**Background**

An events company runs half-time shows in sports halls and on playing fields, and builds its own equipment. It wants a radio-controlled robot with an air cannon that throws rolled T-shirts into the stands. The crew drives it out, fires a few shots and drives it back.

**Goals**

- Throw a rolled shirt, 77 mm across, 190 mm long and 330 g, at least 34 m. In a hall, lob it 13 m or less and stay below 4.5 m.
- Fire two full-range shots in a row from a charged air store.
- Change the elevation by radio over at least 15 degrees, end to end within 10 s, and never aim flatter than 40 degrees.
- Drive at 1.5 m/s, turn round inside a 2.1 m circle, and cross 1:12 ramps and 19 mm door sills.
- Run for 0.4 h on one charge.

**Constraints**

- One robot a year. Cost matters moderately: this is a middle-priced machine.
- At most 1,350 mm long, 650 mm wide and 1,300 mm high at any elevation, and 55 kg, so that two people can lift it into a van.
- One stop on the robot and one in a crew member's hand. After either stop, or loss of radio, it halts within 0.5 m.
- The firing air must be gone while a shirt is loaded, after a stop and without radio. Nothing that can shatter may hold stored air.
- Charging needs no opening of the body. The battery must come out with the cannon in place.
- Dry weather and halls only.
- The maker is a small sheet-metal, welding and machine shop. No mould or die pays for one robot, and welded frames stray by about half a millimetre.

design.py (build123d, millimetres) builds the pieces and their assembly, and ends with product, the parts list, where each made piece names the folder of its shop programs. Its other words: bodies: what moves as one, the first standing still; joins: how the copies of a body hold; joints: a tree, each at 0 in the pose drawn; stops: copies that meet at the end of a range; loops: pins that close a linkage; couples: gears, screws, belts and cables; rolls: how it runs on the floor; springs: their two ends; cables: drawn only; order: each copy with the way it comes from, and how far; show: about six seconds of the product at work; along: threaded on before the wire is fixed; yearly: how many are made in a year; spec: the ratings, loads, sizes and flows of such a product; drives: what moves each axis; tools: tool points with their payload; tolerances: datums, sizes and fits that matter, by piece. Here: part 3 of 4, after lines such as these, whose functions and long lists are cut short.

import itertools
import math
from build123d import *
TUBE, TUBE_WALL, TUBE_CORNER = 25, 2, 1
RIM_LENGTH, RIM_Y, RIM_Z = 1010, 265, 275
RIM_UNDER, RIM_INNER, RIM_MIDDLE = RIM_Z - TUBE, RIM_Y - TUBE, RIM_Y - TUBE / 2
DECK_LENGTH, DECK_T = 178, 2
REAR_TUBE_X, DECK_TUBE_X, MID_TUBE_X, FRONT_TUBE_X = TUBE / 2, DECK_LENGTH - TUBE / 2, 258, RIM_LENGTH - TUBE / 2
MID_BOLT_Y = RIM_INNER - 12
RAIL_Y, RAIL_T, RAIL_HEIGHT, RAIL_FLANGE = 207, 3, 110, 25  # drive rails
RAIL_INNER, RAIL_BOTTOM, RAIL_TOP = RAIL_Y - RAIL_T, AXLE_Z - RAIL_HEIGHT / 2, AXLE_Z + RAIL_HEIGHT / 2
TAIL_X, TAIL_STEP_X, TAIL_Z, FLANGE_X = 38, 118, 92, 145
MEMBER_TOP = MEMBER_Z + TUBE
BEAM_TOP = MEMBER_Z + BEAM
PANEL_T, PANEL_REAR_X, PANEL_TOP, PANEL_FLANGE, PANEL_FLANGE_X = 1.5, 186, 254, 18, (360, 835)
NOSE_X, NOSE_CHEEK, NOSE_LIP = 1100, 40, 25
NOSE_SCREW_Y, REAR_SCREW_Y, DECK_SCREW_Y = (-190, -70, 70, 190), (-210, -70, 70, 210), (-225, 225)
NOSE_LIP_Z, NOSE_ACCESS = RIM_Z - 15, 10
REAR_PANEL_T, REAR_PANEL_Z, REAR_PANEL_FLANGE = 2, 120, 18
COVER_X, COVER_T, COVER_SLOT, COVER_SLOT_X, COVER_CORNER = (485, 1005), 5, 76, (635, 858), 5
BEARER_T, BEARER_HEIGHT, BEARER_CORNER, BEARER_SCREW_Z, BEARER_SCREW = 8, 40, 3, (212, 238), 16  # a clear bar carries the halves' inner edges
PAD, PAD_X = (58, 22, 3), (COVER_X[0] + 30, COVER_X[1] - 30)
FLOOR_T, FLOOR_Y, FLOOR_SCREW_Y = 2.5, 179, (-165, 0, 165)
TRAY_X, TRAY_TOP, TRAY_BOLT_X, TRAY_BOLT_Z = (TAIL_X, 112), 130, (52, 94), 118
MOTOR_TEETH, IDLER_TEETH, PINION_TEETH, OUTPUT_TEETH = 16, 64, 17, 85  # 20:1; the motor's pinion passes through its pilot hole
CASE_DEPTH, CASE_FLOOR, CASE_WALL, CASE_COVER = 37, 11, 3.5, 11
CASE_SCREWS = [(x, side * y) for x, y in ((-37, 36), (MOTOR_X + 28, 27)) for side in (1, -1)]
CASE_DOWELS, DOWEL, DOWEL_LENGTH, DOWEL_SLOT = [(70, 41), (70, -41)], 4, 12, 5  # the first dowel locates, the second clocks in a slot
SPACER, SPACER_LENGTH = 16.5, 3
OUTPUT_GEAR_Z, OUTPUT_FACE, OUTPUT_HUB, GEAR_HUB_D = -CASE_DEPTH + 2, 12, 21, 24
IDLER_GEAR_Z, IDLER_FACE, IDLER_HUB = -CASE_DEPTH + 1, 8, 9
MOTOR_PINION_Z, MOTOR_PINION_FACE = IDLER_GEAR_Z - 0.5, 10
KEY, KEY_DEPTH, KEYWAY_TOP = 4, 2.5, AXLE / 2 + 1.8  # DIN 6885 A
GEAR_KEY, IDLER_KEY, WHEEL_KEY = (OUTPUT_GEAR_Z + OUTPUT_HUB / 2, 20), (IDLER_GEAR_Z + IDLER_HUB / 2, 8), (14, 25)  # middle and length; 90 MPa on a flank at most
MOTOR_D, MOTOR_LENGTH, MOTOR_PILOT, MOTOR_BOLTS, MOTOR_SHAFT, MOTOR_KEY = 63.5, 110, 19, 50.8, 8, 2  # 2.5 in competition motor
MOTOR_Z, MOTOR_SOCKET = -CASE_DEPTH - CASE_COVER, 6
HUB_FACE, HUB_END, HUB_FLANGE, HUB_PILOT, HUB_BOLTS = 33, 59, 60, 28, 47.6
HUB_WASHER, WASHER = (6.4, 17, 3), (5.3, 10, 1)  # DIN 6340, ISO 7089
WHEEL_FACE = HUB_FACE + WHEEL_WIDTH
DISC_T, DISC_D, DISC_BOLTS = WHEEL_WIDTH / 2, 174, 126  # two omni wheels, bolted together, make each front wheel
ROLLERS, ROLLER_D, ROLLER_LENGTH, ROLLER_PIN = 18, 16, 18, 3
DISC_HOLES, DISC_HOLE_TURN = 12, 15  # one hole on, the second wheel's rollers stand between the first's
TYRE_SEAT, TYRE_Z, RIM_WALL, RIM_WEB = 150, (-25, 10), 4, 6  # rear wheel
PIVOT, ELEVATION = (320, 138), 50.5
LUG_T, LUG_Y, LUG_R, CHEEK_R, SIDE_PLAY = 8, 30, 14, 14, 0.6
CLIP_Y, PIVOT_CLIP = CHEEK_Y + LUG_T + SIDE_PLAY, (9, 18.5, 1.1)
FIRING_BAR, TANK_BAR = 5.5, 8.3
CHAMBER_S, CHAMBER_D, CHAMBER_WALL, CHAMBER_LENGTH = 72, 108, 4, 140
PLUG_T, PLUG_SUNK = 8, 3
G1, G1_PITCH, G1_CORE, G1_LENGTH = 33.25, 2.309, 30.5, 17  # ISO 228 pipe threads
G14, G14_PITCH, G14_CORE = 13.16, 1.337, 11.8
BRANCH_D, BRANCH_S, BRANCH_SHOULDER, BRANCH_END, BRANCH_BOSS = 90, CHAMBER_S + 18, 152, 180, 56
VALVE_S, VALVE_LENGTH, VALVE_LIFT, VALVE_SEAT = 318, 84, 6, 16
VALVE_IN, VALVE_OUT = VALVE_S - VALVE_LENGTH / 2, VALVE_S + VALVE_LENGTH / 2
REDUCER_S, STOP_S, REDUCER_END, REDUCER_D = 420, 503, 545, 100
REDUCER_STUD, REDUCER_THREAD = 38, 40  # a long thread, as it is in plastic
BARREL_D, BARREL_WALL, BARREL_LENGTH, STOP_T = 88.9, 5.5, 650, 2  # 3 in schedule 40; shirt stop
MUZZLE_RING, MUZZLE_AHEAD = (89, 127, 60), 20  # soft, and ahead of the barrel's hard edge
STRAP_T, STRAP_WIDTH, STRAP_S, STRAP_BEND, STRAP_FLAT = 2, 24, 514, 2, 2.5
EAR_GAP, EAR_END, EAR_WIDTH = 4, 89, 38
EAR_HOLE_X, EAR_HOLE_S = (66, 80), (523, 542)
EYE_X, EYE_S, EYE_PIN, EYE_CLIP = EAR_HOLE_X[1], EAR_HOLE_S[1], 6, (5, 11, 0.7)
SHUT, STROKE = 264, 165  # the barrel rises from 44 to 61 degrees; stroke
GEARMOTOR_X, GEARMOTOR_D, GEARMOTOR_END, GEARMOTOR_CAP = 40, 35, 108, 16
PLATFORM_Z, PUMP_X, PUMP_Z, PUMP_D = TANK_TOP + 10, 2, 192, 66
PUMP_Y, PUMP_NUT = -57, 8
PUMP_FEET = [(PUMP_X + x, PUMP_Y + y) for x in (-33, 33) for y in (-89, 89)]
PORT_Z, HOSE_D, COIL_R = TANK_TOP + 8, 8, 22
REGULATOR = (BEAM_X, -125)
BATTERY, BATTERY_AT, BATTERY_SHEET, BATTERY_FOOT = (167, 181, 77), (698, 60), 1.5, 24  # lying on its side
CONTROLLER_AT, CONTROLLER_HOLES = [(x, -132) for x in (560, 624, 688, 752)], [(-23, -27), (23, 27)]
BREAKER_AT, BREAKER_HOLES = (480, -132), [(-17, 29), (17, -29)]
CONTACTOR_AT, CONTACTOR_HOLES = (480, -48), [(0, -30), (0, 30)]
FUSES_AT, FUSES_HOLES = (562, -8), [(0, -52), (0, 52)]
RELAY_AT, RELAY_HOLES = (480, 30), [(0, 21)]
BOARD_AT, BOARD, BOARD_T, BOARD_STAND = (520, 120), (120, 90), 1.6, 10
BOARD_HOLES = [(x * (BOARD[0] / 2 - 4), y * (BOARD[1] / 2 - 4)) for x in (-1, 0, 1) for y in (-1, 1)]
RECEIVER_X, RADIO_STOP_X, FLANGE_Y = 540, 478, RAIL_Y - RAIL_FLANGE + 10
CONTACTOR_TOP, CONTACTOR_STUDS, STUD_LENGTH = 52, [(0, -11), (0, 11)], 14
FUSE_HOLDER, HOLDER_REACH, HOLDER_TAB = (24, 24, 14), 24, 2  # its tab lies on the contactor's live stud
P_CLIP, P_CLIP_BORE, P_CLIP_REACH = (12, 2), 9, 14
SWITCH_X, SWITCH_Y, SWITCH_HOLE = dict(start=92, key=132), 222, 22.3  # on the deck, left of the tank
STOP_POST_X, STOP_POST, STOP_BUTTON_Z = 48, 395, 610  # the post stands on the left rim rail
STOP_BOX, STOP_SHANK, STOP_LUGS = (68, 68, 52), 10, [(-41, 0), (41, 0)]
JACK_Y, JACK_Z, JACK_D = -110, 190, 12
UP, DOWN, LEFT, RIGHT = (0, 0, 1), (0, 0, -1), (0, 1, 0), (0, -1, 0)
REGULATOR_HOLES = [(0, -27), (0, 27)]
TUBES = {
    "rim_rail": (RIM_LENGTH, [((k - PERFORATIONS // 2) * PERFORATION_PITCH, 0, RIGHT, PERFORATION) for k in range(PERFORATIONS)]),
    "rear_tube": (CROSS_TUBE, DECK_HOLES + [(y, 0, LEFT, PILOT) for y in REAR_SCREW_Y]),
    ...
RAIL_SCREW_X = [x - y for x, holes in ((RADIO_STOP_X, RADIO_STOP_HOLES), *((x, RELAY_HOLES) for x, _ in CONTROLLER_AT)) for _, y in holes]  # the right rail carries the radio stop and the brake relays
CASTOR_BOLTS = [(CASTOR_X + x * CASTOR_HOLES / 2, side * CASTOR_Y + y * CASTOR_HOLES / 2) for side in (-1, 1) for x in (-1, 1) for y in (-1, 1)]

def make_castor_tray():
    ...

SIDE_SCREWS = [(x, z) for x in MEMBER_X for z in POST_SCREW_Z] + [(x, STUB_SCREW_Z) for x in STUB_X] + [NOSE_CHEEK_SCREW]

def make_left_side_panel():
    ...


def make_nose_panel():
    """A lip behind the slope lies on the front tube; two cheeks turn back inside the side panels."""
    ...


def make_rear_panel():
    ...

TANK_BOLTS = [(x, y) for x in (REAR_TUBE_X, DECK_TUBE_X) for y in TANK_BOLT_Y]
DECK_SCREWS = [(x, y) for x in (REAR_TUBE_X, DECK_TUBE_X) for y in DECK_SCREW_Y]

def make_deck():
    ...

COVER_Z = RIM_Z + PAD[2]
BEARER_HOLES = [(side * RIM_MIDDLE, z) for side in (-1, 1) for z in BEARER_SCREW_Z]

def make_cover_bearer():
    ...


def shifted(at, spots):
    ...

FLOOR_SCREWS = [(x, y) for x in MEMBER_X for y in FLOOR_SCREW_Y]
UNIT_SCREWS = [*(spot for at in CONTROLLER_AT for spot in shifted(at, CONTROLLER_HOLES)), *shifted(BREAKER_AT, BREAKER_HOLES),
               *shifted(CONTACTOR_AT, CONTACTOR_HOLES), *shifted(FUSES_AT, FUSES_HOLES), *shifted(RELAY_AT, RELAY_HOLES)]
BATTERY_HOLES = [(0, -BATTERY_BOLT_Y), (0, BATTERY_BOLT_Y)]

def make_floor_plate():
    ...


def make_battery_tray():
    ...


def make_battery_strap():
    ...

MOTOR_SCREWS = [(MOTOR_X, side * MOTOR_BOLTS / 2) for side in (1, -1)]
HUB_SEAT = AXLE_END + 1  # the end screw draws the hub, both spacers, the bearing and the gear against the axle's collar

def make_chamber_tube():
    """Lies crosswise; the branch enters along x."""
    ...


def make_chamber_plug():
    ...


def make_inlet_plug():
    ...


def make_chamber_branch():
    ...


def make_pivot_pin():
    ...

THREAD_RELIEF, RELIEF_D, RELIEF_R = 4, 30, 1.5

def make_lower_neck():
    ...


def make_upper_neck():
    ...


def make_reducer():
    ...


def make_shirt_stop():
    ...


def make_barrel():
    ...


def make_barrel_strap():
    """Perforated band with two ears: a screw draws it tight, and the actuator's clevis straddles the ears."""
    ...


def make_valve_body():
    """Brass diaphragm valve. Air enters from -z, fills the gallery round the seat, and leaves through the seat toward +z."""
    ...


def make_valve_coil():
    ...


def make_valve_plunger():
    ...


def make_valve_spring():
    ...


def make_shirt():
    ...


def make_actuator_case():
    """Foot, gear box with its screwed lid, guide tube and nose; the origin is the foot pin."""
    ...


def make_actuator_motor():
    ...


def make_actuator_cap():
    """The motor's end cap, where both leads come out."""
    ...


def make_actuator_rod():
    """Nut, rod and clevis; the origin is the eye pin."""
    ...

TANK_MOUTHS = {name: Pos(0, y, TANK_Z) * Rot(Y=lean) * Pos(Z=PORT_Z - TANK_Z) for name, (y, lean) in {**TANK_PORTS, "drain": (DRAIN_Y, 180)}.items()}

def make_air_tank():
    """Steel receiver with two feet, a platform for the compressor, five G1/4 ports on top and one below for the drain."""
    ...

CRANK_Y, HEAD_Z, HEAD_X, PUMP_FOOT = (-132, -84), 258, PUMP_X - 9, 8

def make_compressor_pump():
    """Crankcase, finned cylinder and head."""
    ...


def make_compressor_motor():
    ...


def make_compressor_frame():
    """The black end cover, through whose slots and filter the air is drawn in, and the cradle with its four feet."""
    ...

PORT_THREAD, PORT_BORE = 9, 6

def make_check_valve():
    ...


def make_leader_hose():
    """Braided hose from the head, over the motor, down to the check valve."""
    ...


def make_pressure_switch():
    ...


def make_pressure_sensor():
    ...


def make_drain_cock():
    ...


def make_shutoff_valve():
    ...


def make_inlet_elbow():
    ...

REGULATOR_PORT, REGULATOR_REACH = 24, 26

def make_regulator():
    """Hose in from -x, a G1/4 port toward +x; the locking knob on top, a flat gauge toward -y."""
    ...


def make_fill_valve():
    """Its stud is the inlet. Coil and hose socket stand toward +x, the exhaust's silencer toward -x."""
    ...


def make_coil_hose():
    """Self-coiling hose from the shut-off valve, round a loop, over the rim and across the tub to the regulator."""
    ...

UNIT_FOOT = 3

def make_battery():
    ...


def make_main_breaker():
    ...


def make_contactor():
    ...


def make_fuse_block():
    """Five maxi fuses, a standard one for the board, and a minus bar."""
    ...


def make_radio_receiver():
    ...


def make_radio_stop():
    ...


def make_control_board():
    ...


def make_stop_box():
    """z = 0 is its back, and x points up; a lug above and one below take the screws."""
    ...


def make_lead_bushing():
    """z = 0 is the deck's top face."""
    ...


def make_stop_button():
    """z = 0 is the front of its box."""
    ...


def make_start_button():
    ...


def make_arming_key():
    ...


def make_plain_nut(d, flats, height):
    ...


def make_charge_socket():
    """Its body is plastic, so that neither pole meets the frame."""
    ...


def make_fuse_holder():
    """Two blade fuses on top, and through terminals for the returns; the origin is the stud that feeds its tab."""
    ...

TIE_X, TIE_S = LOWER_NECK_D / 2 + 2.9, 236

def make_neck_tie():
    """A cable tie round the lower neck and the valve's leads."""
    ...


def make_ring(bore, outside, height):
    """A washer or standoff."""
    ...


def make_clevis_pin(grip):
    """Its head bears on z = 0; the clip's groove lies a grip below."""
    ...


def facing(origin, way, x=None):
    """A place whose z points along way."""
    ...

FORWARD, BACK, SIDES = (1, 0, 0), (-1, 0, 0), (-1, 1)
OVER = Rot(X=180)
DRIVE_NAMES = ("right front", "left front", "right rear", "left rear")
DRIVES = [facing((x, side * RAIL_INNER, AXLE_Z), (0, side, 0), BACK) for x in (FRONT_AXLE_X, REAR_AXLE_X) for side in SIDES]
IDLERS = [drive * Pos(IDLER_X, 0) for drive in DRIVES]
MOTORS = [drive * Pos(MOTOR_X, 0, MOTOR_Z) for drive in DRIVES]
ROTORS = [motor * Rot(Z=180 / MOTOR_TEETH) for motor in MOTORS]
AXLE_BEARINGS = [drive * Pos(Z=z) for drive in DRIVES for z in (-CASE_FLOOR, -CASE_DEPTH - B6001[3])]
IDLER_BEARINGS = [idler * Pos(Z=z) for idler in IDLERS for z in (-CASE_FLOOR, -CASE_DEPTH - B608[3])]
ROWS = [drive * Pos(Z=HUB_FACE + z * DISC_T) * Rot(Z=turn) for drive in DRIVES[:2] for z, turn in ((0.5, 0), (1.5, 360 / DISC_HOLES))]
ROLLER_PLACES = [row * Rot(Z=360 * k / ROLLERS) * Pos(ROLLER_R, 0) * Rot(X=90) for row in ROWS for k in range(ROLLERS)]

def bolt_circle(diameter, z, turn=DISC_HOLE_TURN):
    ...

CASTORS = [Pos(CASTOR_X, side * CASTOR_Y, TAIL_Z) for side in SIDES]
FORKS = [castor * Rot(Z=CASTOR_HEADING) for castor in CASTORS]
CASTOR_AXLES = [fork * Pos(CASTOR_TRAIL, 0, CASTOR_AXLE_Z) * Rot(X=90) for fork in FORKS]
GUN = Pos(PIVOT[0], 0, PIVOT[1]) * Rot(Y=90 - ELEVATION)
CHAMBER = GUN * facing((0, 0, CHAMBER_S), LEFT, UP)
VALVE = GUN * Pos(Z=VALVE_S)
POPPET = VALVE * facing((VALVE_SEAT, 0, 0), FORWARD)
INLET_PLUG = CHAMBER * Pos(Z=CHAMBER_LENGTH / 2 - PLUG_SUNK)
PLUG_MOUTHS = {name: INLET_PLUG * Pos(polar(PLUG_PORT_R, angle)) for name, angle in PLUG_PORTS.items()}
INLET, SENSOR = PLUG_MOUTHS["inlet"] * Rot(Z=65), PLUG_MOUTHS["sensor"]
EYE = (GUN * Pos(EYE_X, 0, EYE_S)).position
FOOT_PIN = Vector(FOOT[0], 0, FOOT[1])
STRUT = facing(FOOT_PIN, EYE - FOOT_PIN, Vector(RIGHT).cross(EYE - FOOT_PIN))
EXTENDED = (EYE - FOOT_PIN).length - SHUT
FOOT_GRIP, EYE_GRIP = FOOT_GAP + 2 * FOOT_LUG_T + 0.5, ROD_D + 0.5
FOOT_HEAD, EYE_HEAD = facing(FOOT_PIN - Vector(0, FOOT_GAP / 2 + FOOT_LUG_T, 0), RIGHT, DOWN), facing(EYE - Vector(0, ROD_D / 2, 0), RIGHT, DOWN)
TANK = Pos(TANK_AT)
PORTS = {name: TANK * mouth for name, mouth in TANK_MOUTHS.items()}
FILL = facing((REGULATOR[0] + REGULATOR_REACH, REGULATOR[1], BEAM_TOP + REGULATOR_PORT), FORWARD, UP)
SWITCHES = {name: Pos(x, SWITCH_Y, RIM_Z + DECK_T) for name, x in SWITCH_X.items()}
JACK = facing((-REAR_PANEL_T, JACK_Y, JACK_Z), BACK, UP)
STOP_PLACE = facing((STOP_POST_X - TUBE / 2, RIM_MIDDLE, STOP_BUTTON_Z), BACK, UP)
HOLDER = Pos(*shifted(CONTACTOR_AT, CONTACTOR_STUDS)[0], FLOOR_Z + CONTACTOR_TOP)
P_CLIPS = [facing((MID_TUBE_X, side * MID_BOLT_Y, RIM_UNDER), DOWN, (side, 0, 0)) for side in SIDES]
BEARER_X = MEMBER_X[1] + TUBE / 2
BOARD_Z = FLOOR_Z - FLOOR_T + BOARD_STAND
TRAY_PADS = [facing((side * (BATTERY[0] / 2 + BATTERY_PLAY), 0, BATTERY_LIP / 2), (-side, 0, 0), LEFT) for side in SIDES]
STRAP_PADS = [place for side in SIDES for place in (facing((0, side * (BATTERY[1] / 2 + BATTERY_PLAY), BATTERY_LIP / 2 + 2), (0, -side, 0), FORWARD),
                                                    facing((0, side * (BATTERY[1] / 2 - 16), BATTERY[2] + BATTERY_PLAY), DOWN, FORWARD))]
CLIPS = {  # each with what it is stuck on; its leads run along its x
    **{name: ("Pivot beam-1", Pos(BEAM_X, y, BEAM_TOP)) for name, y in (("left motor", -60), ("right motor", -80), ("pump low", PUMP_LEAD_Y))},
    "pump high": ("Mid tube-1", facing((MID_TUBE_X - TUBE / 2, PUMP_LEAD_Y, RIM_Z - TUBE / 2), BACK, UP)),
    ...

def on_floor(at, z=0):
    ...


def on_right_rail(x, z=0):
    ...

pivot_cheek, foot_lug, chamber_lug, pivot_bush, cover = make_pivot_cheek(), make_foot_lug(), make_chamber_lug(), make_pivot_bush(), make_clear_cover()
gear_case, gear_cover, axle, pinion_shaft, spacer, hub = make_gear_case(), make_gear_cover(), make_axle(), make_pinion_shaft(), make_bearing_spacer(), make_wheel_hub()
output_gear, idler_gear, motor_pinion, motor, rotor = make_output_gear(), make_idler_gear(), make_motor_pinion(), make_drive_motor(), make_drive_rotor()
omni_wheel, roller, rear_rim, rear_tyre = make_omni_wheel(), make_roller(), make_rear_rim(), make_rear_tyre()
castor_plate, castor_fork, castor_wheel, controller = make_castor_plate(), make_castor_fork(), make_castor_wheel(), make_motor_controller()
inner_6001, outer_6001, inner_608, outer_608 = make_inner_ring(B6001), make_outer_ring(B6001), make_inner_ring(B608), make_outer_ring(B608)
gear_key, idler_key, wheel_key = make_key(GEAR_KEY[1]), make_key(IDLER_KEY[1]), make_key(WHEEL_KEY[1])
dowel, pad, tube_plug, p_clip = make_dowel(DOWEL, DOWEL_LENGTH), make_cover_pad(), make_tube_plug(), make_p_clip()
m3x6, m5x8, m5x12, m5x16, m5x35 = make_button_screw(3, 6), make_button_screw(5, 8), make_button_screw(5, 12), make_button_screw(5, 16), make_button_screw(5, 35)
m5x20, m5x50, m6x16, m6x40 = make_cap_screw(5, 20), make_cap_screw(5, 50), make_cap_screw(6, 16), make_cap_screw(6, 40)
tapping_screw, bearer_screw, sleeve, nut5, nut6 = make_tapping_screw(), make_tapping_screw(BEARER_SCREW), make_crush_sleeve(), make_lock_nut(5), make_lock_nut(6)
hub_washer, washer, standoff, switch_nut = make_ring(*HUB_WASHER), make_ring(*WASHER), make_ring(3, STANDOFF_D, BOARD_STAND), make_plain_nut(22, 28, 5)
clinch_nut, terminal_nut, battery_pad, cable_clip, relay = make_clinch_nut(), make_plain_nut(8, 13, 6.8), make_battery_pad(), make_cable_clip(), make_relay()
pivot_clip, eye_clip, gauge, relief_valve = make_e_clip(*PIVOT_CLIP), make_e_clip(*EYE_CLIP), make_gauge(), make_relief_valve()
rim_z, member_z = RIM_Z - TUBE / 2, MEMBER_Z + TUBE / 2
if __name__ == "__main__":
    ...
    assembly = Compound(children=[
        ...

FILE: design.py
        Location() * make_left_side_panel(),  # Left side panel-1
        Location() * make_nose_panel(),  # Nose panel-1
        Location() * make_rear_panel(),  # Rear panel-1
        Pos(Z=RIM_Z) * make_deck(),  # Deck-1
        *[place * cover for place in (Pos(Z=COVER_Z + COVER_T) * OVER, Pos(Z=COVER_Z))],  # Clear cover
        facing((BEARER_X, 0, 0), FORWARD, LEFT) * make_cover_bearer(),  # Cover bearer-1
        *[facing((BEARER_X + BEARER_T, y, z), FORWARD) * bearer_screw for y, z in BEARER_HOLES],  # Bearer screw
        *[Pos(x, side * RIM_MIDDLE, RIM_Z) * pad for x in PAD_X for side in SIDES],  # Cover pad
        *[facing((x, side * (RIM_Y + PANEL_T), z), (0, side, 0)) * tapping_screw for side in SIDES for x, z in SIDE_SCREWS],  # Side screw
        *[facing((NOSE_X, y, member_z), FORWARD) * tapping_screw for y in NOSE_SCREW_Y],  # Bumper screw
        *[facing((RIM_LENGTH - TUBE_WALL, y, NOSE_LIP_Z), BACK) * tapping_screw for y in NOSE_SCREW_Y],  # Nose screw
        *[facing((-REAR_PANEL_T, y, rim_z), BACK) * tapping_screw for y in REAR_SCREW_Y],  # Rear screw
        *[Pos(x, y, RIM_Z + DECK_T) * tapping_screw for x, y in DECK_SCREWS],  # Deck screw

        *[drive * gear_case for drive in DRIVES],  # Gear case
        *[drive * Pos(Z=-CASE_DEPTH) * gear_cover for drive in DRIVES],  # Gear cover
        *[drive * Pos(x, y, -CASE_DEPTH - DOWEL_LENGTH / 2) * dowel for drive in DRIVES for x, y in CASE_DOWELS],  # Case dowel
        *[drive * Pos(x, y, MOTOR_Z) * OVER * m5x20 for drive in DRIVES for x, y in CASE_SCREWS],  # Cover screw with thread lock
        *[drive * Pos(x, y, RAIL_T) * m5x12 for drive in DRIVES for x, y in CASE_SCREWS],  # Gearbox screw with thread lock
        *[drive * Pos(x, y, -CASE_DEPTH) * m5x20 for drive in DRIVES for x, y in MOTOR_SCREWS],  # Motor screw with thread lock
        *[place * motor for place in MOTORS],  # Drive motor
        *[place * rotor for place in ROTORS],  # Drive rotor
        *[place * Pos(Z=MOTOR_PINION_Z - MOTOR_Z) * motor_pinion for place in ROTORS],  # Motor pinion
        *[idler * pinion_shaft for idler in IDLERS],  # Pinion shaft
        *[idler * Pos(Z=IDLER_GEAR_Z) * idler_gear for idler in IDLERS],  # Idler gear
        *[idler * Pos(Z=IDLER_KEY[0]) * idler_key for idler in IDLERS],  # Idler key
        *[place * inner_608 for place in IDLER_BEARINGS],  # Idler bearing inner
        *[place * outer_608 for place in IDLER_BEARINGS],  # Idler bearing outer
        *[drive * axle for drive in DRIVES],  # Axle
        *[drive * Pos(Z=OUTPUT_GEAR_Z + OUTPUT_HUB) * OVER * output_gear for drive in DRIVES],  # Output gear
        *[drive * Pos(Z=GEAR_KEY[0]) * gear_key for drive in DRIVES],  # Gear key
        *[drive * Pos(Z=z - SPACER_LENGTH) * spacer for drive in DRIVES for z in (-CASE_FLOOR, 0)],  # Bearing spacer
        *[place * inner_6001 for place in AXLE_BEARINGS],  # Axle bearing inner
        *[place * outer_6001 for place in AXLE_BEARINGS],  # Axle bearing outer
        *[drive * Pos(Z=WHEEL_KEY[0]) * wheel_key for drive in DRIVES],  # Wheel key
        *[drive * hub for drive in DRIVES],  # Wheel hub
        *[drive * Pos(Z=HUB_SEAT) * hub_washer for drive in DRIVES],  # Hub washer
        *[drive * Pos(Z=HUB_SEAT + HUB_WASHER[2]) * m6x16 for drive in DRIVES],  # Hub screw with thread lock

        *[row * omni_wheel for row in ROWS],  # Omni wheel
        *[place * roller for place in ROLLER_PLACES],  # Roller
        *[drive * place * m5x50 for drive in DRIVES[:2] for place in bolt_circle(DISC_BOLTS, WHEEL_FACE + WASHER[2], -DISC_HOLE_TURN)],  # Disc screw
        *[drive * place * OVER * nut5 for drive in DRIVES[:2] for place in bolt_circle(DISC_BOLTS, HUB_FACE - WASHER[2], -DISC_HOLE_TURN)],  # Disc nut
        *[drive * place * washer for drive in DRIVES[:2] for z in (WHEEL_FACE, HUB_FACE - WASHER[2]) for place in bolt_circle(DISC_BOLTS, z, -DISC_HOLE_TURN)],  # Disc washer
        *[drive * place * washer for drive in DRIVES[:2] for place in bolt_circle(HUB_BOLTS, WHEEL_FACE)],  # Front wheel washer
        *[drive * place * m5x50 for drive in DRIVES[:2] for place in bolt_circle(HUB_BOLTS, WHEEL_FACE + WASHER[2])],  # Front wheel screw with thread lock
        *[drive * Pos(Z=HUB_FACE) * rear_rim for drive in DRIVES[2:]],  # Rear rim
        *[drive * Pos(Z=HUB_FACE + sum(TYRE_Z) / 2) * rear_tyre for drive in DRIVES[2:]],  # Rear tyre
        *[drive * place * m5x16 for drive in DRIVES[2:] for place in bolt_circle(HUB_BOLTS, HUB_FACE + RIM_WEB)],  # Rear wheel screw with thread lock

        Location() * make_castor_tray(),  # Castor tray-1
        *[facing((x, side * RAIL_Y, TRAY_BOLT_Z), (0, side, 0)) * m5x16 for side in SIDES for x in TRAY_BOLT_X],  # Tray screw
        *[facing((x, side * (RAIL_INNER - RAIL_T), TRAY_BOLT_Z), (0, -side, 0)) * nut5 for side in SIDES for x in TRAY_BOLT_X],  # Tray nut
        *[place * castor_plate for place in CASTORS],  # Castor plate
        *[place * castor_fork for place in FORKS],  # Castor fork
        *[place * castor_wheel for place in CASTOR_AXLES],  # Castor wheel
        *[Pos(x, y, TAIL_Z - 2.5) * OVER * m5x16 for x, y in CASTOR_BOLTS],  # Castor screw
        *[Pos(x, y, TAIL_Z + RAIL_T) * nut5 for x, y in CASTOR_BOLTS],  # Castor nut

        CHAMBER * make_chamber_tube(),  # Chamber tube-1
        CHAMBER * OVER * Pos(Z=CHAMBER_LENGTH / 2 - PLUG_SUNK - PLUG_T) * make_chamber_plug(),  # Chamber plug-1
        INLET_PLUG * Pos(Z=-PLUG_T) * make_inlet_plug(),  # Inlet plug-1
        INLET * make_inlet_elbow(),  # Inlet elbow-1
        PLUG_MOUTHS["gauge"] * Rot(Z=180) * gauge,  # Chamber gauge-1
        PLUG_MOUTHS["relief"] * relief_valve,  # Chamber relief valve-1
        SENSOR * make_pressure_sensor(),  # Pressure sensor-1
        GUN * make_chamber_branch(),  # Chamber branch-1
        *[GUN * facing((0, side * LUG_Y, 0), (0, side, 0), (-side, 0, 0)) * chamber_lug for side in SIDES],  # Chamber lug
        *[GUN * facing((0, side * LUG_Y, 0), (0, side, 0)) * pivot_bush for side in SIDES],  # Pivot bush
        facing((PIVOT[0], 0, PIVOT[1]), LEFT) * make_pivot_pin(),  # Pivot pin-1
        *[facing((PIVOT[0], side * CLIP_Y, PIVOT[1]), (0, side, 0), FORWARD) * pivot_clip for side in SIDES],  # Pivot clip
        GUN * make_lower_neck(),  # Lower neck-1
        GUN * Pos(Z=TIE_S) * make_neck_tie(),  # Neck tie-1
        VALVE * make_valve_body(),  # Valve body-1
        VALVE * make_valve_coil(),  # Valve coil-1
        POPPET * make_valve_plunger(),  # Valve plunger-1
        POPPET * Pos(Z=44) * make_valve_spring(),  # Valve spring-1
        GUN * make_upper_neck(),  # Upper neck-1
        GUN * make_reducer(),  # Reducer-1
        GUN * Pos(Z=STOP_S) * make_shirt_stop(),  # Shirt stop-1
        GUN * Pos(Z=STOP_S + STOP_T) * make_barrel(),  # Barrel-1
        GUN * Pos(Z=STOP_S + STOP_T + BARREL_LENGTH + MUZZLE_AHEAD - MUZZLE_RING[2]) * make_ring(*MUZZLE_RING),  # Muzzle ring-1
        GUN * Pos(Z=STOP_S + STOP_T) * make_shirt(),  # Shirt-1
        GUN * Pos(Z=STRAP_S) * make_barrel_strap(),  # Barrel strap-1
        GUN * facing((EAR_HOLE_X[0], -EAR_GAP / 2 - STRAP_T, EAR_HOLE_S[0]), RIGHT) * m6x16,  # Strap screw-1
        GUN * facing((EAR_HOLE_X[0], EAR_GAP / 2 + STRAP_T, EAR_HOLE_S[0]), LEFT, UP) * nut6,  # Strap nut-1

        STRUT * make_actuator_case(),  # Actuator case-1
        STRUT * Pos(X=GEARMOTOR_X) * make_actuator_motor(),  # Actuator motor-1
        STRUT * Pos(GEARMOTOR_X, 0, GEARMOTOR_END) * make_actuator_cap(),  # Actuator cap-1
        STRUT * Pos(Z=SHUT + EXTENDED) * make_actuator_rod(),  # Actuator rod-1
        FOOT_HEAD * make_clevis_pin(FOOT_GRIP),  # Foot pin-1
        EYE_HEAD * make_clevis_pin(EYE_GRIP),  # Eye pin-1
        *[head * Pos(Z=-grip - EYE_CLIP[2]) * eye_clip for head, grip in ((FOOT_HEAD, FOOT_GRIP), (EYE_HEAD, EYE_GRIP))],  # Pin clip

        TANK * make_air_tank(),  # Air tank-1
        *[Pos(x, y, RIM_Z + DECK_T + 3) * m6x40 for x, y in TANK_BOLTS],  # Tank screw
        *[Pos(x, y, RIM_UNDER) * sleeve for x, y in TANK_BOLTS],  # Crush sleeve
        *[Pos(x, y, RIM_UNDER) * OVER * nut6 for x, y in TANK_BOLTS],  # Tank nut
        TANK * make_compressor_frame(),  # Compressor frame-1
        TANK * make_compressor_pump(),  # Compressor pump-1
        TANK * make_compressor_motor(),  # Compressor motor-1
        *[TANK * Pos(x, y, PLATFORM_Z + PUMP_FOOT) * m5x16 for x, y in PUMP_FEET],  # Compressor screw with thread lock
        TANK * make_leader_hose(),  # Leader hose-1
        PORTS["inlet"] * make_check_valve(),  # Check valve-1
        PORTS["switch"] * make_pressure_switch(),  # Pressure switch-1
        PORTS["relief"] * relief_valve,  # Tank relief valve-1
        PORTS["gauge"] * gauge,  # Tank gauge-1
        PORTS["outlet"] * make_shutoff_valve(),  # Shut-off valve-1
        PORTS["drain"] * make_drain_cock(),  # Drain cock-1
        Location() * make_coil_hose(),  # Coil hose-1
        Pos(*REGULATOR, BEAM_TOP) * make_regulator(),  # Regulator-1
        *[Pos(x, y, BEAM_TOP + 3) * tapping_screw for x, y in shifted(REGULATOR, REGULATOR_HOLES)],  # Regulator screw
        FILL * make_fill_valve(),  # Fill valve-1

        Pos(Z=MEMBER_TOP) * make_floor_plate(),  # Floor plate-1
        *[on_floor(at) * tapping_screw for at in FLOOR_SCREWS],  # Floor screw
        on_floor(BATTERY_AT) * make_battery_tray(),  # Battery tray-1
        on_floor(BATTERY_AT, BATTERY_SHEET) * make_battery(),  # Battery-1
        on_floor(BATTERY_AT, BATTERY_SHEET) * make_battery_strap(),  # Battery strap-1
        *[on_floor(at, 2 * BATTERY_SHEET) * m5x8 for at in shifted(BATTERY_AT, BATTERY_HOLES)],  # Battery screw with thread lock
        *[on_floor(at, -FLOOR_T) * OVER * clinch_nut for at in shifted(BATTERY_AT, BATTERY_HOLES)],  # Battery nut
        *[on_floor(BATTERY_AT, BATTERY_SHEET) * place * battery_pad for place in TRAY_PADS + STRAP_PADS],  # Battery pad
        *[on_floor(at) * controller for at in CONTROLLER_AT],  # Motor controller
        on_floor(BREAKER_AT) * make_main_breaker(),  # Main breaker-1
        on_floor(CONTACTOR_AT) * make_contactor(),  # Contactor-1
        on_floor(FUSES_AT) * make_fuse_block(),  # Fuse block-1
        on_floor(RELAY_AT) * relay,  # Compressor relay-1
        *[on_floor(at, UNIT_FOOT) * tapping_screw for at in UNIT_SCREWS],  # Unit screw
        *[on_floor(at, -FLOOR_T) * standoff for at in shifted(BOARD_AT, BOARD_HOLES)],  # Standoff
        Pos(*BOARD_AT, BOARD_Z) * make_control_board(),  # Control board-1
        *[Pos(*at, BOARD_Z + BOARD_T) * m3x6 for at in shifted(BOARD_AT, BOARD_HOLES)],  # Board screw
        Pos(RECEIVER_X, FLANGE_Y, RAIL_TOP) * make_radio_receiver(),  # Radio receiver-1
        on_right_rail(RADIO_STOP_X) * make_radio_stop(),  # Radio stop receiver-1
        *[on_right_rail(x) * relay for x, _ in CONTROLLER_AT],  # Brake relay
        *[on_right_rail(x, UNIT_FOOT) * tapping_screw for x in RAIL_SCREW_X],  # Rail screw
        STOP_PLACE * make_stop_box(),  # Stop box-1
        STOP_PLACE * Pos(Z=STOP_BOX[2]) * make_stop_button(),  # Emergency stop button-1
        *[STOP_PLACE * Pos(x, y, UNIT_FOOT) * tapping_screw for x, y in STOP_LUGS],  # Stop screw
        Pos(STOP_POST_X, SWITCH_Y, RIM_Z + DECK_T) * make_lead_bushing(),  # Lead bushing-1
        SWITCHES["start"] * make_start_button(),  # Start button-1
        SWITCHES["key"] * make_arming_key(),  # Arming key switch-1
        *[place * Pos(Z=-DECK_T) * OVER * switch_nut for place in SWITCHES.values()],  # Switch nut
        JACK * make_charge_socket(),  # Charge socket-1
        JACK * Pos(Z=-REAR_PANEL_T) * OVER * make_plain_nut(JACK_D, 16, 4),  # Socket nut-1
        HOLDER * make_fuse_holder(),  # Fuse holder-1
        *[on_floor(at, CONTACTOR_TOP + z) * terminal_nut for at, z in zip(shifted(CONTACTOR_AT, CONTACTOR_STUDS), (HOLDER_TAB, 0))],  # Terminal nut
        *[place * p_clip for place in P_CLIPS],  # P-clip
        *[Pos(MID_TUBE_X, side * MID_BOLT_Y, RIM_Z) * m5x35 for side in SIDES],  # Clip screw
        *[place * Pos(Z=P_CLIP[1]) * nut5 for place in P_CLIPS],  # Clip nut
        *[place * cable_clip for _, place in CLIPS.values()],  # Cable clip
    ])


# ================================================================ product
ALU, SHEET_ALU, TUBE_ALU, GEAR_STEEL = "aluminium 6061-T6", "aluminium 5052-H32", "aluminium 6063-T6", "case-hardening steel 16MnCr5"
RED, WRAP, BLUE, BLACK = "#a82c38 paint", "#b8454c paint", "#0c74d4 paint", "black anodised"


def made(name, material, finish, **more):
    return {name: {"folder": name.lower().replace(" ", "_"), "material": material, "finish": finish, **more}}


def bought(name, what, material=None, finish=None, grams=None, **more):
    given = {"material": material, "finish": finish, "grams": grams}
    return {name: {"bought": what, **{key: value for key, value in given.items() if value}, **more}}


def axial(male, d, pitch, z0, z1, x=0, y=0):
    return {"male": male, "d": d, "pitch": pitch, "from": [x, y, z0], "to": [x, y, z1]}


def port(mouth, depth=10):
    """A G1/4 port under a place's origin."""
    return {"male": False, "d": G14, "pitch": G14_PITCH, "from": mouth.position, "to": (mouth * Pos(Z=-depth)).position}


STUD = [axial(True, G14, G14_PITCH, 0, -PORT_THREAD)]  # each G1/4 fitting has a captive sealing ring under its hexagon
MOTOR_NAME = "brushed DC motor 12 V 337 W, 5300 rpm, 2.4 N m stall, 2.5 in, with Hall encoder and suppression capacitors"
ACTUATOR_NAME = f"linear actuator 12 V 48 W, 500 N, 20 mm/s, stroke {STROKE}, self-locking, with end switches that break the motor's current, and a potentiometer"
OMNI_NAME = "omni wheel 180 x 20, 40 kg, with 18 polyurethane rollers on nylon cores and steel axles"
VALVE_NAME = "direct-lift diaphragm solenoid valve G1, Kv 12, normally closed, 0 to 10 bar, opens in 20 ms, coil 12 V 18 W"
COMPRESSOR_NAME = "oil-free air compressor 12 V 180 W, 8.3 bar, with thermal cut-out"
CASTOR_NAME = "swivel castor 50 mm, polyurethane wheel, 40 kg"
STOP_NAME = "emergency stop button in a yellow box with two lugs, latching, normally closed, 12 V 5 A"

PIECES = {name: piece for entry in (
    *(made(name.replace("_", " ").capitalize(), TUBE_ALU, "aluminium") for name in TUBES),
    *(made(name, SHEET_ALU, "aluminium") for name in ("Right drive rail", "Left drive rail", "Pivot cheek", "Foot lug", "Castor tray", "Rear panel", "Deck", "Floor plate", "Battery tray", "Battery strap", "Shirt stop")),
    *(made(name, SHEET_ALU, WRAP, inside="aluminium") for name in ("Right side panel", "Left side panel", "Nose panel")),
    *(made(name, "PC", "clear") for name in ("Clear cover", "Cover bearer")),
    *(made(name, ALU, "aluminium") for name in ("Gear case", "Gear cover", "Rear rim")),
    *(made(name, GEAR_STEEL, "steel") for name in ("Motor pinion", "Pinion shaft", "Idler gear", "Output gear")),
    made("Axle", "alloy steel 42CrMo4", "steel"),
    made("Bearing spacer", "stainless steel 303", "stainless steel"),
    made("Wheel hub", ALU, BLACK),
    *(made(name, ALU, RED) for name in ("Chamber tube", "Chamber plug", "Inlet plug")),
    made("Chamber lug", SHEET_ALU, RED),
    made("Chamber branch", ALU, RED, threads=[axial(False, G1, G1_PITCH, BRANCH_END, BRANCH_END - 18)]),
    made("Lower neck", "steel C45", RED, threads=[axial(True, G1, G1_PITCH, BRANCH_END - THREAD_RELIEF, BRANCH_END - G1_LENGTH), axial(True, G1, G1_PITCH, VALVE_IN + THREAD_RELIEF, VALVE_IN + G1_LENGTH)]),
    made("Upper neck", "steel C45", RED, threads=[axial(True, G1, G1_PITCH, VALVE_OUT - THREAD_RELIEF, VALVE_OUT - G1_LENGTH), axial(True, G1, G1_PITCH, REDUCER_S + THREAD_RELIEF, REDUCER_S + REDUCER_STUD)]),
    made("Reducer", "PVC", RED, threads=[axial(False, G1, G1_PITCH, REDUCER_S, REDUCER_S + REDUCER_THREAD)]),
    made("Barrel", "PVC", RED, inside="#dcc0a0 plastic"),
    made("Barrel strap", "galvanised steel DX51D", "zinc steel"),
    made("Pivot bush", "phosphor bronze", "bronze"),
    made("Pivot pin", "stainless steel 420", "stainless steel"),
    made("Control board", "FR4", "green"),
    made("Crush sleeve", ALU, "aluminium"),

    bought("Drive motor", MOTOR_NAME, "steel", "black paint", 950, threads=[axial(False, 5, 0.8, 0, -11, 0, side * MOTOR_BOLTS / 2) for side in SIDES]),
    bought("Drive rotor", MOTOR_NAME, "steel", "steel", 320),
    bought("Actuator case", ACTUATOR_NAME, "aluminium", BLACK, 720),
    bought("Actuator motor", ACTUATOR_NAME, "steel", "zinc steel", 300),
    bought("Actuator cap", ACTUATOR_NAME, "ABS", "#b4c8e6 plastic", 15),
    bought("Actuator rod", ACTUATOR_NAME, "aluminium", BLACK, 110),
    bought("Omni wheel", OMNI_NAME, "PA6-GF30", "#14161f plastic", 400),
    bought("Roller", OMNI_NAME, "PA6", "#8a8678 plastic", 3.5),
    bought("Rear tyre", "solid rubber tyre 180 x 35", "rubber", "black rubber", 340),
    bought("Muzzle ring", "rubber foam pipe sleeve 89 x 19, cut to 60 mm", "foam", "black rubber", 25),
    bought("Castor plate", CASTOR_NAME, "steel", "zinc steel", 80),
    bought("Castor fork", CASTOR_NAME, "steel", "zinc steel", 60),
    bought("Castor wheel", CASTOR_NAME, "PA6", "#9c2030 plastic", 45),
    bought("Valve body", VALVE_NAME, "brass", "brass", 850, threads=[axial(False, G1, G1_PITCH, side * VALVE_LENGTH / 2, side * (VALVE_LENGTH / 2 - G1_LENGTH - 1)) for side in SIDES]),
    bought("Valve coil", VALVE_NAME, "PBT-GF30", "black plastic", 260),
    bought("Valve plunger", VALVE_NAME, "stainless steel", "stainless steel", 50),
    bought("Valve spring", VALVE_NAME, "stainless steel", "stainless steel", 2),
    bought("Shirt", "rolled T-shirt", "fabric", "white fabric", 330, prop=True),
    bought("Air tank", "air receiver 5.4 l, rated 10 bar", "steel", BLUE, 3400,
           threads=[*(port(mouth) for mouth in TANK_MOUTHS.values()), *(axial(False, 5, 0.8, PLATFORM_Z, PLATFORM_Z - PUMP_NUT, x, y) for x, y in PUMP_FEET)]),
    bought("Compressor frame", COMPRESSOR_NAME, "PA6-GF30", "black plastic", 130),
    bought("Compressor pump", COMPRESSOR_NAME, "aluminium", "#d2d2d6 paint", 550),
    bought("Compressor motor", COMPRESSOR_NAME, "steel", "#e6e4d2 paint", 1200),
    bought("Leader hose", "braided leader hose, 20 bar", "rubber", "#dcdcdc plastic", 60, tube=12),
    bought("Check valve", "check valve G1/4, 16 bar", "brass", "nickel", 50, threads=STUD),
    bought("Pressure switch", "pressure switch G1/4, on 6.2 bar, off 8.3 bar, 12 V 30 A", "PA6", "#8c3050 plastic", 70, threads=STUD),
    bought("Tank gauge", "pressure gauge 0-16 bar, G1/4", "brass", "#5a78b4 plastic", 50, threads=STUD),
    bought("Tank relief valve", "safety relief valve G1/4, 9 bar", "brass", "brass", 35, threads=STUD),
    bought("Chamber gauge", "pressure gauge 0-10 bar, G1/4", "brass", "black paint", 50, threads=STUD),
    bought("Chamber relief valve", "safety relief valve G1/4, 6 bar", "brass", "brass", 35, threads=STUD),
    bought("Shut-off valve", "venting angle shut-off valve G1/4 to 8 mm hose, 16 bar", "brass", BLUE, 70, threads=STUD),
    bought("Drain cock", "drain cock G1/4, 16 bar", "brass", "brass", 25, threads=STUD),
    bought("Inlet elbow", "push-in elbow G1/4 to 8 mm hose, 16 bar", "brass", "nickel", 35, threads=STUD),
    bought("Coil hose", "self-coiling air hose 8 x 5, 10 bar", "TPU", "#1470d0 plastic", 90, tube=HOSE_D),
    bought("Regulator", f"relieving pressure regulator with gauge and locked knob, 10 bar and 8 mm hose in, {FIRING_BAR} bar and G1/4 out", "aluminium", "black paint", 160,
           threads=[port(facing((REGULATOR_REACH, 0, REGULATOR_PORT), FORWARD), 12)]),
    bought("Fill valve", "3/2 solenoid valve G1/4 to 8 mm hose, Kv 0.5, 10 bar, vents its outlet without current, with silencer, coil 12 V 4.8 W", "aluminium", "black paint", 170, threads=STUD),
    bought("Pressure sensor", "pressure transmitter G1/4, 0-10 bar, 5 V in, 0.5 to 4.5 V out", "stainless steel", "stainless steel", 45, threads=STUD),
    bought("Battery", "sealed lead-acid battery 12 V 22 Ah", "ABS", "#30343c plastic", 6500),  # in the 181 x 77 x 167 case; its maker must promise 25 A for 24 minutes
    bought("Motor controller", "brushed motor controller 12 V 60 A, current limit set to 40 A, with fan, PWM and encoder input", "ABS", "black plastic", 120),
    bought("Main breaker", "main circuit breaker and switch 12 V 200 A", "bakelite", "black plastic", 130),
    bought("Contactor", "contactor 12 V 200 A with two auxiliary contacts, coil 6 W with suppressor", "PBT-GF30", "black plastic", 320,
           threads=[axial(True, 8, 1.25, CONTACTOR_TOP, CONTACTOR_TOP + STUD_LENGTH, x, y) for x, y in CONTACTOR_STUDS]),
    bought("Fuse block", "blade fuse block 12 V 200 A with minus bar: maxi fuses 4 x 50 A, 30 A, standard fuse 10 A", "PC", "#2850b4 plastic", 230),
    bought("Fuse holder", "two-way blade fuse holder for an M8 stud, with terminals, 12 V, fuses 2 x 5 A", "PA6", "black plastic", 25),
    bought("Brake relay", "changeover relay 12 V 60 A, coil 2 W with suppressor", "PA6", "black plastic", 40),
    bought("Radio stop receiver", "radio emergency stop set 12 V: hand-held transmitter, and receiver whose 5 A contact opens on the stop signal or without signal", "ABS", "black plastic", 40),
    bought("Compressor relay", "relay 12 V 40 A, coil 2 W", "PA6", "black plastic", 35),
    bought("Radio receiver", "radio receiver 2.4 GHz, 5 V, serial output, with fail-safe", "ABS", "black plastic", 15),
    bought("Stop box", STOP_NAME, "PA6", "#e6b800 plastic", 110),
    bought("Emergency stop button", STOP_NAME, "PA6", "red plastic", 50),
    bought("Lead bushing", "snap bushing 12 mm for a 16 mm hole", "PA6", "black plastic", 1),
    bought("Start button", "flush push button 22 mm, normally open, 12 V 5 A", "PA6", "green plastic", 35, threads=[axial(True, 22, 1, 0, -14)]),
    bought("Arming key switch", "key switch 22 mm with red lamp ring, 12 V 5 A", "PA6", "chrome", 60, threads=[axial(True, 22, 1, 0, -14)]),
    bought("Charge socket", "insulated DC panel socket 5.5 x 2.1, nylon body M12x1, 5 A", "PA6", "black plastic", 3, threads=[axial(True, JACK_D, 1, 0, -9)]),
    bought("Socket nut", "panel nut M12x1", "PA6", "black plastic", 1, threads=[axial(False, JACK_D, 1, 0, 4)]),
    bought("Switch nut", "panel nut M22x1", "PA6", "black plastic", 3, threads=[axial(False, 22, 1, 0, 5)]),
    bought("Cover pad", "self-adhesive hook-and-loop pad", "fabric", "white plastic", 1),
    bought("Battery pad", "self-adhesive EPDM foam strip 25 x 6", "foam", "black rubber", 1),
    bought("Cable clip", "self-adhesive tie mount 19 x 19 with cable tie", "PA6", "black plastic", 2),
    bought("Neck tie", "cable tie 4 x 200", "PA6", "#a82c38 plastic", 1),
    bought("P-clip", f"P-clip {P_CLIP_BORE} mm for an M5 screw", "PA6", "black plastic", 1),
    bought("Tube plug", "ribbed end plug for 25 mm square tube", "HDPE", "black plastic", 4),
    bought("Gear key", f"parallel key DIN 6885 A 4x4x{GEAR_KEY[1]}", "steel C45", "steel", 1),
    bought("Idler key", f"parallel key DIN 6885 A 4x4x{IDLER_KEY[1]}", "steel C45", "steel", 1),
    bought("Wheel key", f"parallel key DIN 6885 A 4x4x{WHEEL_KEY[1]}", "steel C45", "steel", 2.5),
    bought("Hub washer", "thick hardened washer DIN 6340, 6.4 x 17 x 3", "steel", "blackened steel", 4.5),
    bought("Foot pin", f"clevis pin 6 x {FOOT_GRIP:g} with groove", "steel", "zinc steel", 9),
    bought("Eye pin", f"clevis pin 6 x {EYE_GRIP:g} with groove", "steel", "zinc steel", 7),
    *(bought(name, "ISO4762 M5x50", finish="blackened steel") for name in ("Disc screw", "Front wheel screw with thread lock")),
    *(bought(name, "ISO7089 M5", finish="blackened steel") for name in ("Disc washer", "Front wheel washer")),
    *(bought(name, what) for what, names in {
        "BEARING 6001": ("Axle bearing inner", "Axle bearing outer"),
        "BEARING 608": ("Idler bearing inner", "Idler bearing outer"),
        "TAPPING 4.2x9.5": ("Side screw", "Bumper screw", "Nose screw", "Rear screw", "Deck screw", "Regulator screw", "Floor screw", "Unit screw", "Rail screw", "Stop screw"),
        f"TAPPING 4.2x{BEARER_SCREW}": ("Bearer screw",), "ISO4762 M5x20": ("Cover screw with thread lock", "Motor screw with thread lock"),
        "ISO4762 M6x16": ("Hub screw with thread lock", "Strap screw"), "ISO4762 M6x40": ("Tank screw",),
        "ISO7380 M3x6": ("Board screw",), "ISO7380 M5x8": ("Battery screw with thread lock",), "ISO7380 M5x12": ("Gearbox screw with thread lock",),
        "ISO7380 M5x16": ("Rear wheel screw with thread lock", "Compressor screw with thread lock", "Tray screw", "Castor screw"), "ISO7380 M5x35": ("Clip screw",),
        "ISO7040 M5": ("Disc nut", "Tray nut", "Castor nut", "Clip nut"), "ISO7040 M6": ("Strap nut", "Tank nut"), "CLINCH M5": ("Battery nut",), "ISO4032 M8": ("Terminal nut",),
        "ISO2338 4x12": ("Case dowel",), "DIN6799 9": ("Pivot clip",), "DIN6799 5": ("Pin clip",), "STANDOFF M3x10": ("Standoff",),
    }.items() for name in names),
) for name, piece in entry.items()}


def copies(name, count, group=0):
    """The names of the group-th run of count copies."""
    return [f"{name}-{group * count + k + 1}" for k in range(count)]


def ones(*names, number=1):
    return [f"{name}-{number}" for name in names]


def way(place, x=0, y=0, z=1):
    return (place * Pos(x, y, z)).position - place.position


def hinge(name, on, moves, place, axis=None, **more):
    return {"name": name, "type": "hinge", "on": on, "moves": moves, "at": place.position, "axis": axis or way(place), **more}


def put(names, direction=None, travel=30):
    return {"put": [names] if isinstance(names, str) else names, **({"from": direction, "travel": travel} if direction else {})}


def led(names, *path):
    return {"put": [names] if isinstance(names, str) else names, "path": list(path)}


def screwed(name, mouth):
    """A G1/4 fitting, turned into its port."""
    return {**led(name, way(mouth) * (PORT_THREAD + 1), way(mouth) * 20), "lead": G14_PITCH, "at": mouth.position}


def group(name, *steps):
    return {"group": name, "steps": list(steps)}


def elevation_at(length):
    eye, foot = EYE - GUN.position, FOOT_PIN - GUN.position
    opening = lambda span: math.degrees(math.acos((eye.length ** 2 + foot.length ** 2 - span ** 2) / (2 * eye.length * foot.length)))
    return opening(length) - opening(SHUT + EXTENDED)


BODIES, JOINTS, COUPLES, JOINS, WHEELS = {"frame": []}, [], [], [], []
GEARBOX_ORDER, WHEEL_ORDER = [], []
for i, (name, drive) in enumerate(zip(DRIVE_NAMES, DRIVES)):
    n, outward, inward = i + 1, way(drive), way(drive, z=-1)
    axle_inner, axle_outer, idler_inner, idler_outer = (copies(f"{shaft} bearing {ring}", 2, i) for shaft in ("Axle", "Idler") for ring in ("inner", "outer"))
    spacers, dowels = copies("Bearing spacer", 2, i), copies("Case dowel", 2, i)
    BODIES[f"{name} wheel"] = [*ones("Axle", "Output gear", "Gear key", "Wheel key", "Wheel hub", "Hub washer", "Hub screw with thread lock", number=n), *spacers, *axle_inner]
    BODIES[f"{name} idler"] = [*ones("Pinion shaft", "Idler gear", "Idler key", number=n), *idler_inner]
    BODIES[f"{name} rotor"] = ones("Drive rotor", "Motor pinion", number=n)
    JOINTS += [hinge(f"{name} {part}", "frame", f"{name} {part}", place, LEFT) for part, place in (("wheel", drive), ("idler", IDLERS[i]), ("rotor", MOTORS[i]))]
    COUPLES += [{"follows": f"{name} idler", "drive": f"{name} wheel", "ratio": -OUTPUT_TEETH / PINION_TEETH, "between": ones("Pinion shaft", "Output gear", number=n)},
                {"follows": f"{name} rotor", "drive": f"{name} idler", "ratio": -IDLER_TEETH / MOTOR_TEETH, "between": ones("Motor pinion", "Idler gear", number=n)}]
    JOINS += [[*pair, "press"] for pair in (
        *((ring, f"Axle-{n}") for ring in axle_inner), *((ring, f"Pinion shaft-{n}") for ring in idler_inner), *((pin, f"Gear case-{n}") for pin in dowels),
        ones("Idler gear", "Pinion shaft", number=n))]
    JOINS.append([*ones("Motor pinion", "Drive rotor", number=n), "glue"])  # the key drives it; retaining compound keeps it in place
    axle_bearings, idler_bearings = ([list(rings) for rings in zip(inner, outer)] for inner, outer in ((axle_inner, axle_outer), (idler_inner, idler_outer)))
    GEARBOX_ORDER += [  # each bearing is pressed on by its inner ring; both shafts then slide into the case in mesh, and the cover goes on and off by hand
        group(f"{name} axle", put(f"Axle-{n}"), put(f"Gear key-{n}", BACK), put(f"Output gear-{n}", outward, 90), put(spacers[0], outward, 70),
              put(axle_bearings[0], outward, 70), put(axle_bearings[1], inward)),
        group(f"{name} idler", put(f"Pinion shaft-{n}"), put(f"Idler key-{n}", BACK), put(f"Idler gear-{n}", inward), put(idler_bearings[0], outward), put(idler_bearings[1], inward)),
        group(f"{name} shafts", put(f"@{name} axle"), put(f"@{name} idler", BACK, 50)),
        group(f"{name} motor", put(ones("Drive motor", "Drive rotor", number=n)), put(f"Motor pinion-{n}", outward, 40), put(f"Gear cover-{n}", outward, 45),
              put(copies("Motor screw with thread lock", 2, i), outward)),
        group(f"{name} gearbox", put(f"Gear case-{n}"), put(dowels, inward), put(f"@{name} shafts", inward, 100), put(f"@{name} motor", inward, 50),
              put(copies("Cover screw with thread lock", 4, i), inward)),
        led(f"@{name} gearbox", inward * 70, (0, 0, -150)), put(copies("Gearbox screw with thread lock", 4, i), outward)]
    WHEEL_ORDER += [put(spacers[1], outward, 60), led(f"Wheel key-{n}", Vector(BACK) * (KEY_DEPTH + 0.5), outward * 80), put(f"Wheel hub-{n}", outward, 60), put(f"Hub washer-{n}", outward), put(f"Hub screw with thread lock-{n}", outward, 45)]
    if i < 2:
        discs = copies("Omni wheel", 2, i)
        BODIES[f"{name} wheel"] += [*discs, *copies("Disc screw", 6, i), *copies("Disc nut", 6, i), *copies("Front wheel screw with thread lock", 6, i),
                                    *copies("Disc washer", 12, i), *copies("Front wheel washer", 6, i)]
        for k in range(2 * i * ROLLERS, 2 * n * ROLLERS):
            BODIES[f"roller {k + 1}"] = [f"Roller-{k + 1}"]
            JOINTS.append(hinge(f"roller {k + 1}", f"{name} wheel", f"roller {k + 1}", ROLLER_PLACES[k]))
        row_steps = [put([disc, *copies("Roller", ROLLERS, 2 * i + row)], outward if row else None) for row, disc in enumerate(discs)]
        WHEEL_ORDER += [group(f"{name} wheel", *row_steps, put(copies("Disc washer", 6, 2 * i), outward), put(copies("Disc screw", 6, i), outward, 55),
                              put(copies("Disc washer", 6, 2 * i + 1), inward), put(copies("Disc nut", 6, i), inward)),
                        put(f"@{name} wheel", outward, 50), put(copies("Front wheel washer", 6, i), outward), put(copies("Front wheel screw with thread lock", 6, i), outward, 55)]
        WHEELS.append([f"{name} wheel", *copies("Roller", 2 * ROLLERS, i)])
    else:
        rim, tyre = ones("Rear rim", "Rear tyre", number=i - 1)
        BODIES[f"{name} wheel"] += [rim, tyre, *copies("Rear wheel screw with thread lock", 6, i - 2)]
        JOINS.append([tyre, rim, "glue"])
        WHEEL_ORDER += [group(f"{name} wheel", put(rim), put(tyre, outward, 45)), put(f"@{name} wheel", outward, 70), put(copies("Rear wheel screw with thread lock", 6, i - 2), outward, 40)]
        WHEELS.append([f"{name} wheel", tyre])

for i, name in enumerate(("right castor", "left castor")):
    BODIES[name], BODIES[f"{name} wheel"] = [f"Castor fork-{i + 1}"], [f"Castor wheel-{i + 1}"]
    JOINTS += [hinge(name, "frame", name, CASTORS[i]), hinge(f"{name} wheel", name, f"{name} wheel", CASTOR_AXLES[i])]

UP_BARREL, DOWN_BARREL, UP_STRUT = way(GUN), way(GUN, z=-1), way(STRUT)
SHOT = BARREL_LENGTH + 150
BODIES.update({
    "barrel": [*ones("Chamber tube", "Chamber plug", "Inlet plug", "Inlet elbow", "Chamber gauge", "Chamber relief valve", "Pressure sensor", "Chamber branch", "Lower neck", "Neck tie", "Valve body",
                     "Valve coil", "Valve spring", "Upper neck", "Reducer", "Shirt stop", "Barrel", "Muzzle ring", "Barrel strap", "Strap screw", "Strap nut", "Eye pin"), *copies("Chamber lug", 2), *copies("Pivot bush", 2), "Pin clip-2"],
    "plunger": ["Valve plunger-1"],
    "shirt": ["Shirt-1"],
    "actuator": ones("Actuator case", "Actuator motor", "Actuator cap"),
    "rod": ["Actuator rod-1"],
})
JOINTS += [
    # below 52 degrees the muzzle stands ahead of the nose, and the controller's program must hold the wheels to 0.5 m/s
    hinge("elevation", "frame", "barrel", GUN, RIGHT, range=[elevation_at(SHUT), elevation_at(SHUT + STROKE)]),
    hinge("actuator foot", "frame", "actuator", STRUT, LEFT, range=[-3, 1]),
    {"name": "stroke", "type": "slide", "on": "actuator", "moves": "rod", "at": STRUT.position, "axis": UP_STRUT, "range": [-EXTENDED, STROKE - EXTENDED]},
    {"name": "firing valve", "type": "slide", "on": "barrel", "moves": "plunger", "at": POPPET.position, "axis": way(POPPET), "range": [0, VALVE_LIFT]},
    {"name": "shot", "type": "slide", "on": "barrel", "moves": "shirt", "at": GUN.position, "axis": UP_BARREL, "range": [0, SHOT], "comes_out": True, "holds_by": "load"},
]

RAILS, RIM_RAILS = ["Right drive rail-1", "Left drive rail-1"], copies("Rim rail", 2)
CROSS_TUBES = ones("Rear tube", "Deck tube", "Mid tube", "Front tube")
JOINS += [[*pair, "weld"] for pair in (  # TIG, 4043 filler; the beads are left undrawn
    *((tube, rail) for tube in (*copies("Cross member", 2), "Pivot beam-1", "Bumper tube-1") for rail in RAILS),
    *((cheek, "Pivot beam-1") for cheek in copies("Pivot cheek", 2)), *((lug, "Front tube-1") for lug in copies("Foot lug", 2)),
    *((post, f"Cross member-{k // 2 + 1}") for k, post in enumerate(copies("Post", 4))),
    *((post, RIM_RAILS[k % 2]) for name in ("Post", "Panel stub") for k, post in enumerate(copies(name, 4))),
    *((tube, rail) for tube in CROSS_TUBES for rail in RIM_RAILS), ("Stop post-1", RIM_RAILS[1]),
    *((post, other) for post, rail in zip(copies("Deck post", 2), RAILS) for other in (rail, "Deck tube-1")),
    *((piece, "Chamber tube-1") for piece in (*ones("Chamber plug", "Inlet plug", "Chamber branch"), *copies("Chamber lug", 2))))]
PADS = copies("Battery pad", len(TRAY_PADS + STRAP_PADS))
CLIPPED = list(zip(copies("Cable clip", len(CLIPS)), CLIPS.values()))
JOINS += [[*pair, "press"] for pair in (
    *zip(copies("Pivot bush", 2), copies("Chamber lug", 2)), *((plug, "Bumper tube-1") for plug in copies("Tube plug", 2)), ("Tube plug-3", "Stop post-1"),
    ("Lead bushing-1", "Deck-1"), ones("Emergency stop button", "Stop box"),  # the button comes fixed in its box
    *((clinched, "Floor plate-1") for clinched in (*copies("Standoff", len(BOARD_HOLES)), *copies("Battery nut", 2))),
    ones("Compressor motor", "Compressor pump"),  # bolted together by the compressor's maker
    *(("Coil hose-1", end) for end in ones("Shut-off valve", "Regulator")),  # push-in fittings, whose collets grip and whose O-rings seal
    *(("Leader hose-1", end) for end in ones("Compressor pump", "Check valve")),  # crimped ends with swivel nuts
)]
JOINS += [[*pair, "glue"] for pair in (
    ones("Barrel", "Reducer"),  # solvent cement
    ones("Muzzle ring", "Barrel"),  # contact adhesive
    ones("Shirt stop", "Reducer"),  # trapped under the barrel's end, and only bedded in its cement
    ones("Lower neck", "Chamber branch"), ones("Lower neck", "Valve body"), ones("Upper neck", "Valve body"),  # thread sealant, which also keeps the coil pointing down
    ("Radio receiver-1", RAILS[1]), *((clip, host) for clip, (host, _) in CLIPPED),  # adhesive backs
    *((pad, "Battery tray-1") for pad in PADS[:2]), *((pad, "Battery strap-1") for pad in PADS[2:]),
    *((pad, other) for k, pad in enumerate(copies("Cover pad", 4)) for other in (RIM_RAILS[k % 2], f"Clear cover-{k % 2 + 1}")),  # hook and loop, each stuck to its side, that peel apart
)]
JOINS += [["Barrel strap-1", "Reducer-1", "clamp"], ["Neck tie-1", "Lower neck-1", "tie"]]

ORDER = [
    group("beam", put("Pivot beam-1"), put(copies("Pivot cheek", 2), UP, 60)),  # the cheeks are reamed in line before the rails shut them in
    put(RAILS[0]), put(copies("Cross member", 2), LEFT, 120), put("@beam", LEFT, 60), put(RAILS[1], LEFT, 120), put("Bumper tube-1", FORWARD),
    put(copies("Post", 4), UP), put(copies("Deck post", 2), UP),
    group("rim", put(RIM_RAILS[0]), put(CROSS_TUBES, LEFT), put(RIM_RAILS[1], LEFT), put(copies("Panel stub", 4), DOWN), put(copies("Foot lug", 2), UP), put("Stop post-1", UP)),
    put("@rim", UP, 80), put("Tube plug-1", RIGHT), put("Tube plug-2", LEFT), put("Tube plug-3", UP),
    *GEARBOX_ORDER, *WHEEL_ORDER,
    group("castors", put("Castor tray-1"), *(put(ones("Castor plate", "Castor fork", "Castor wheel", number=n), DOWN) for n in (1, 2)),
          put(copies("Castor screw", 8), DOWN, 90), put(copies("Castor nut", 8), UP)),
    put("@castors", BACK, 120), *(step for k, side in enumerate(SIDES) for step in (put(copies("Tray screw", 2, k), (0, side, 0)), put(copies("Tray nut", 2, k), (0, -side, 0)))),
    group("electrics", put("Floor plate-1"), put([*copies("Standoff", len(BOARD_HOLES)), *copies("Battery nut", 2)], DOWN),
          put([*copies("Motor controller", 4), *ones("Main breaker", "Contactor", "Fuse block", "Compressor relay", "Battery tray")], UP), put(copies("Unit screw", len(UNIT_SCREWS)), UP, 60),
          put("Fuse holder-1", UP), put(copies("Terminal nut", 2), UP), put("Control board-1", UP), put(copies("Board screw", len(BOARD_HOLES)), UP)),
    put("@electrics", UP, 250), put(copies("Floor screw", len(FLOOR_SCREWS)), UP, 60),
    put(PADS[:2], UP, 200),
    put([*ones("Radio receiver", "Radio stop receiver"), *copies("Brake relay", 4)], UP, 150), put(copies("Rail screw", len(RAIL_SCREW_X)), UP, 100),
    group("regulator", put("Regulator-1"), screwed("Fill valve-1", FILL)), put("@regulator", UP, 200), put(copies("Regulator screw", 2), UP, 80),
    group("rear panel", put("Rear panel-1"), put("Charge socket-1", BACK), put("Socket nut-1", FORWARD)), put("@rear panel", BACK, 60), put(copies("Rear screw", 4), BACK),
    *(put(clip, way(place), 20) for clip, (_, place) in CLIPPED),
    put(copies("Clip screw", 2), UP, 40), put(copies("P-clip", 2), DOWN, 15), put(copies("Clip nut", 2), DOWN, 15),
    group("deck", put("Deck-1"), put(ones("Start button", "Arming key switch"), UP, 60), put("Lead bushing-1", UP), put(copies("Switch nut", len(SWITCHES)), DOWN, 60)),
    put("@deck", UP, 60), put(copies("Deck screw", 4), UP),
    put(ones("Stop box", "Emergency stop button"), BACK, 60), put(copies("Stop screw", 2), BACK, 90),
    group("tank", put("Air tank-1"), *(screwed(f"{fitting}-1", PORTS[name]) for name, fitting in dict(
        drain="Drain cock", outlet="Shut-off valve", inlet="Check valve", relief="Tank relief valve", gauge="Tank gauge", switch="Pressure switch").items())),
    put("@tank", UP, 50),
    put(copies("Tank screw", 4), UP, 50), put(copies("Crush sleeve", 4), DOWN, 40), put(copies("Tank nut", 4), DOWN, 20),
    put(ones("Compressor frame", "Compressor pump", "Compressor motor"), UP), put(copies("Compressor screw with thread lock", 4), UP),
    {"put": ["Leader hose-1"], "in_place": "threaded"}, {"put": ["Coil hose-1"], "in_place": "threaded"},  # both are bent into place by hand
    group("chamber", put("Chamber tube-1"), put("Chamber branch-1", UP_BARREL, 60), put("Chamber plug-1", RIGHT), put("Inlet plug-1", LEFT), put(copies("Chamber lug", 2), DOWN_BARREL),
          put("Pivot bush-1", RIGHT), put("Pivot bush-2", LEFT),
          screwed("Inlet elbow-1", INLET), screwed("Chamber relief valve-1", PLUG_MOUTHS["relief"]), screwed("Pressure sensor-1", SENSOR), screwed("Chamber gauge-1", PLUG_MOUTHS["gauge"])),
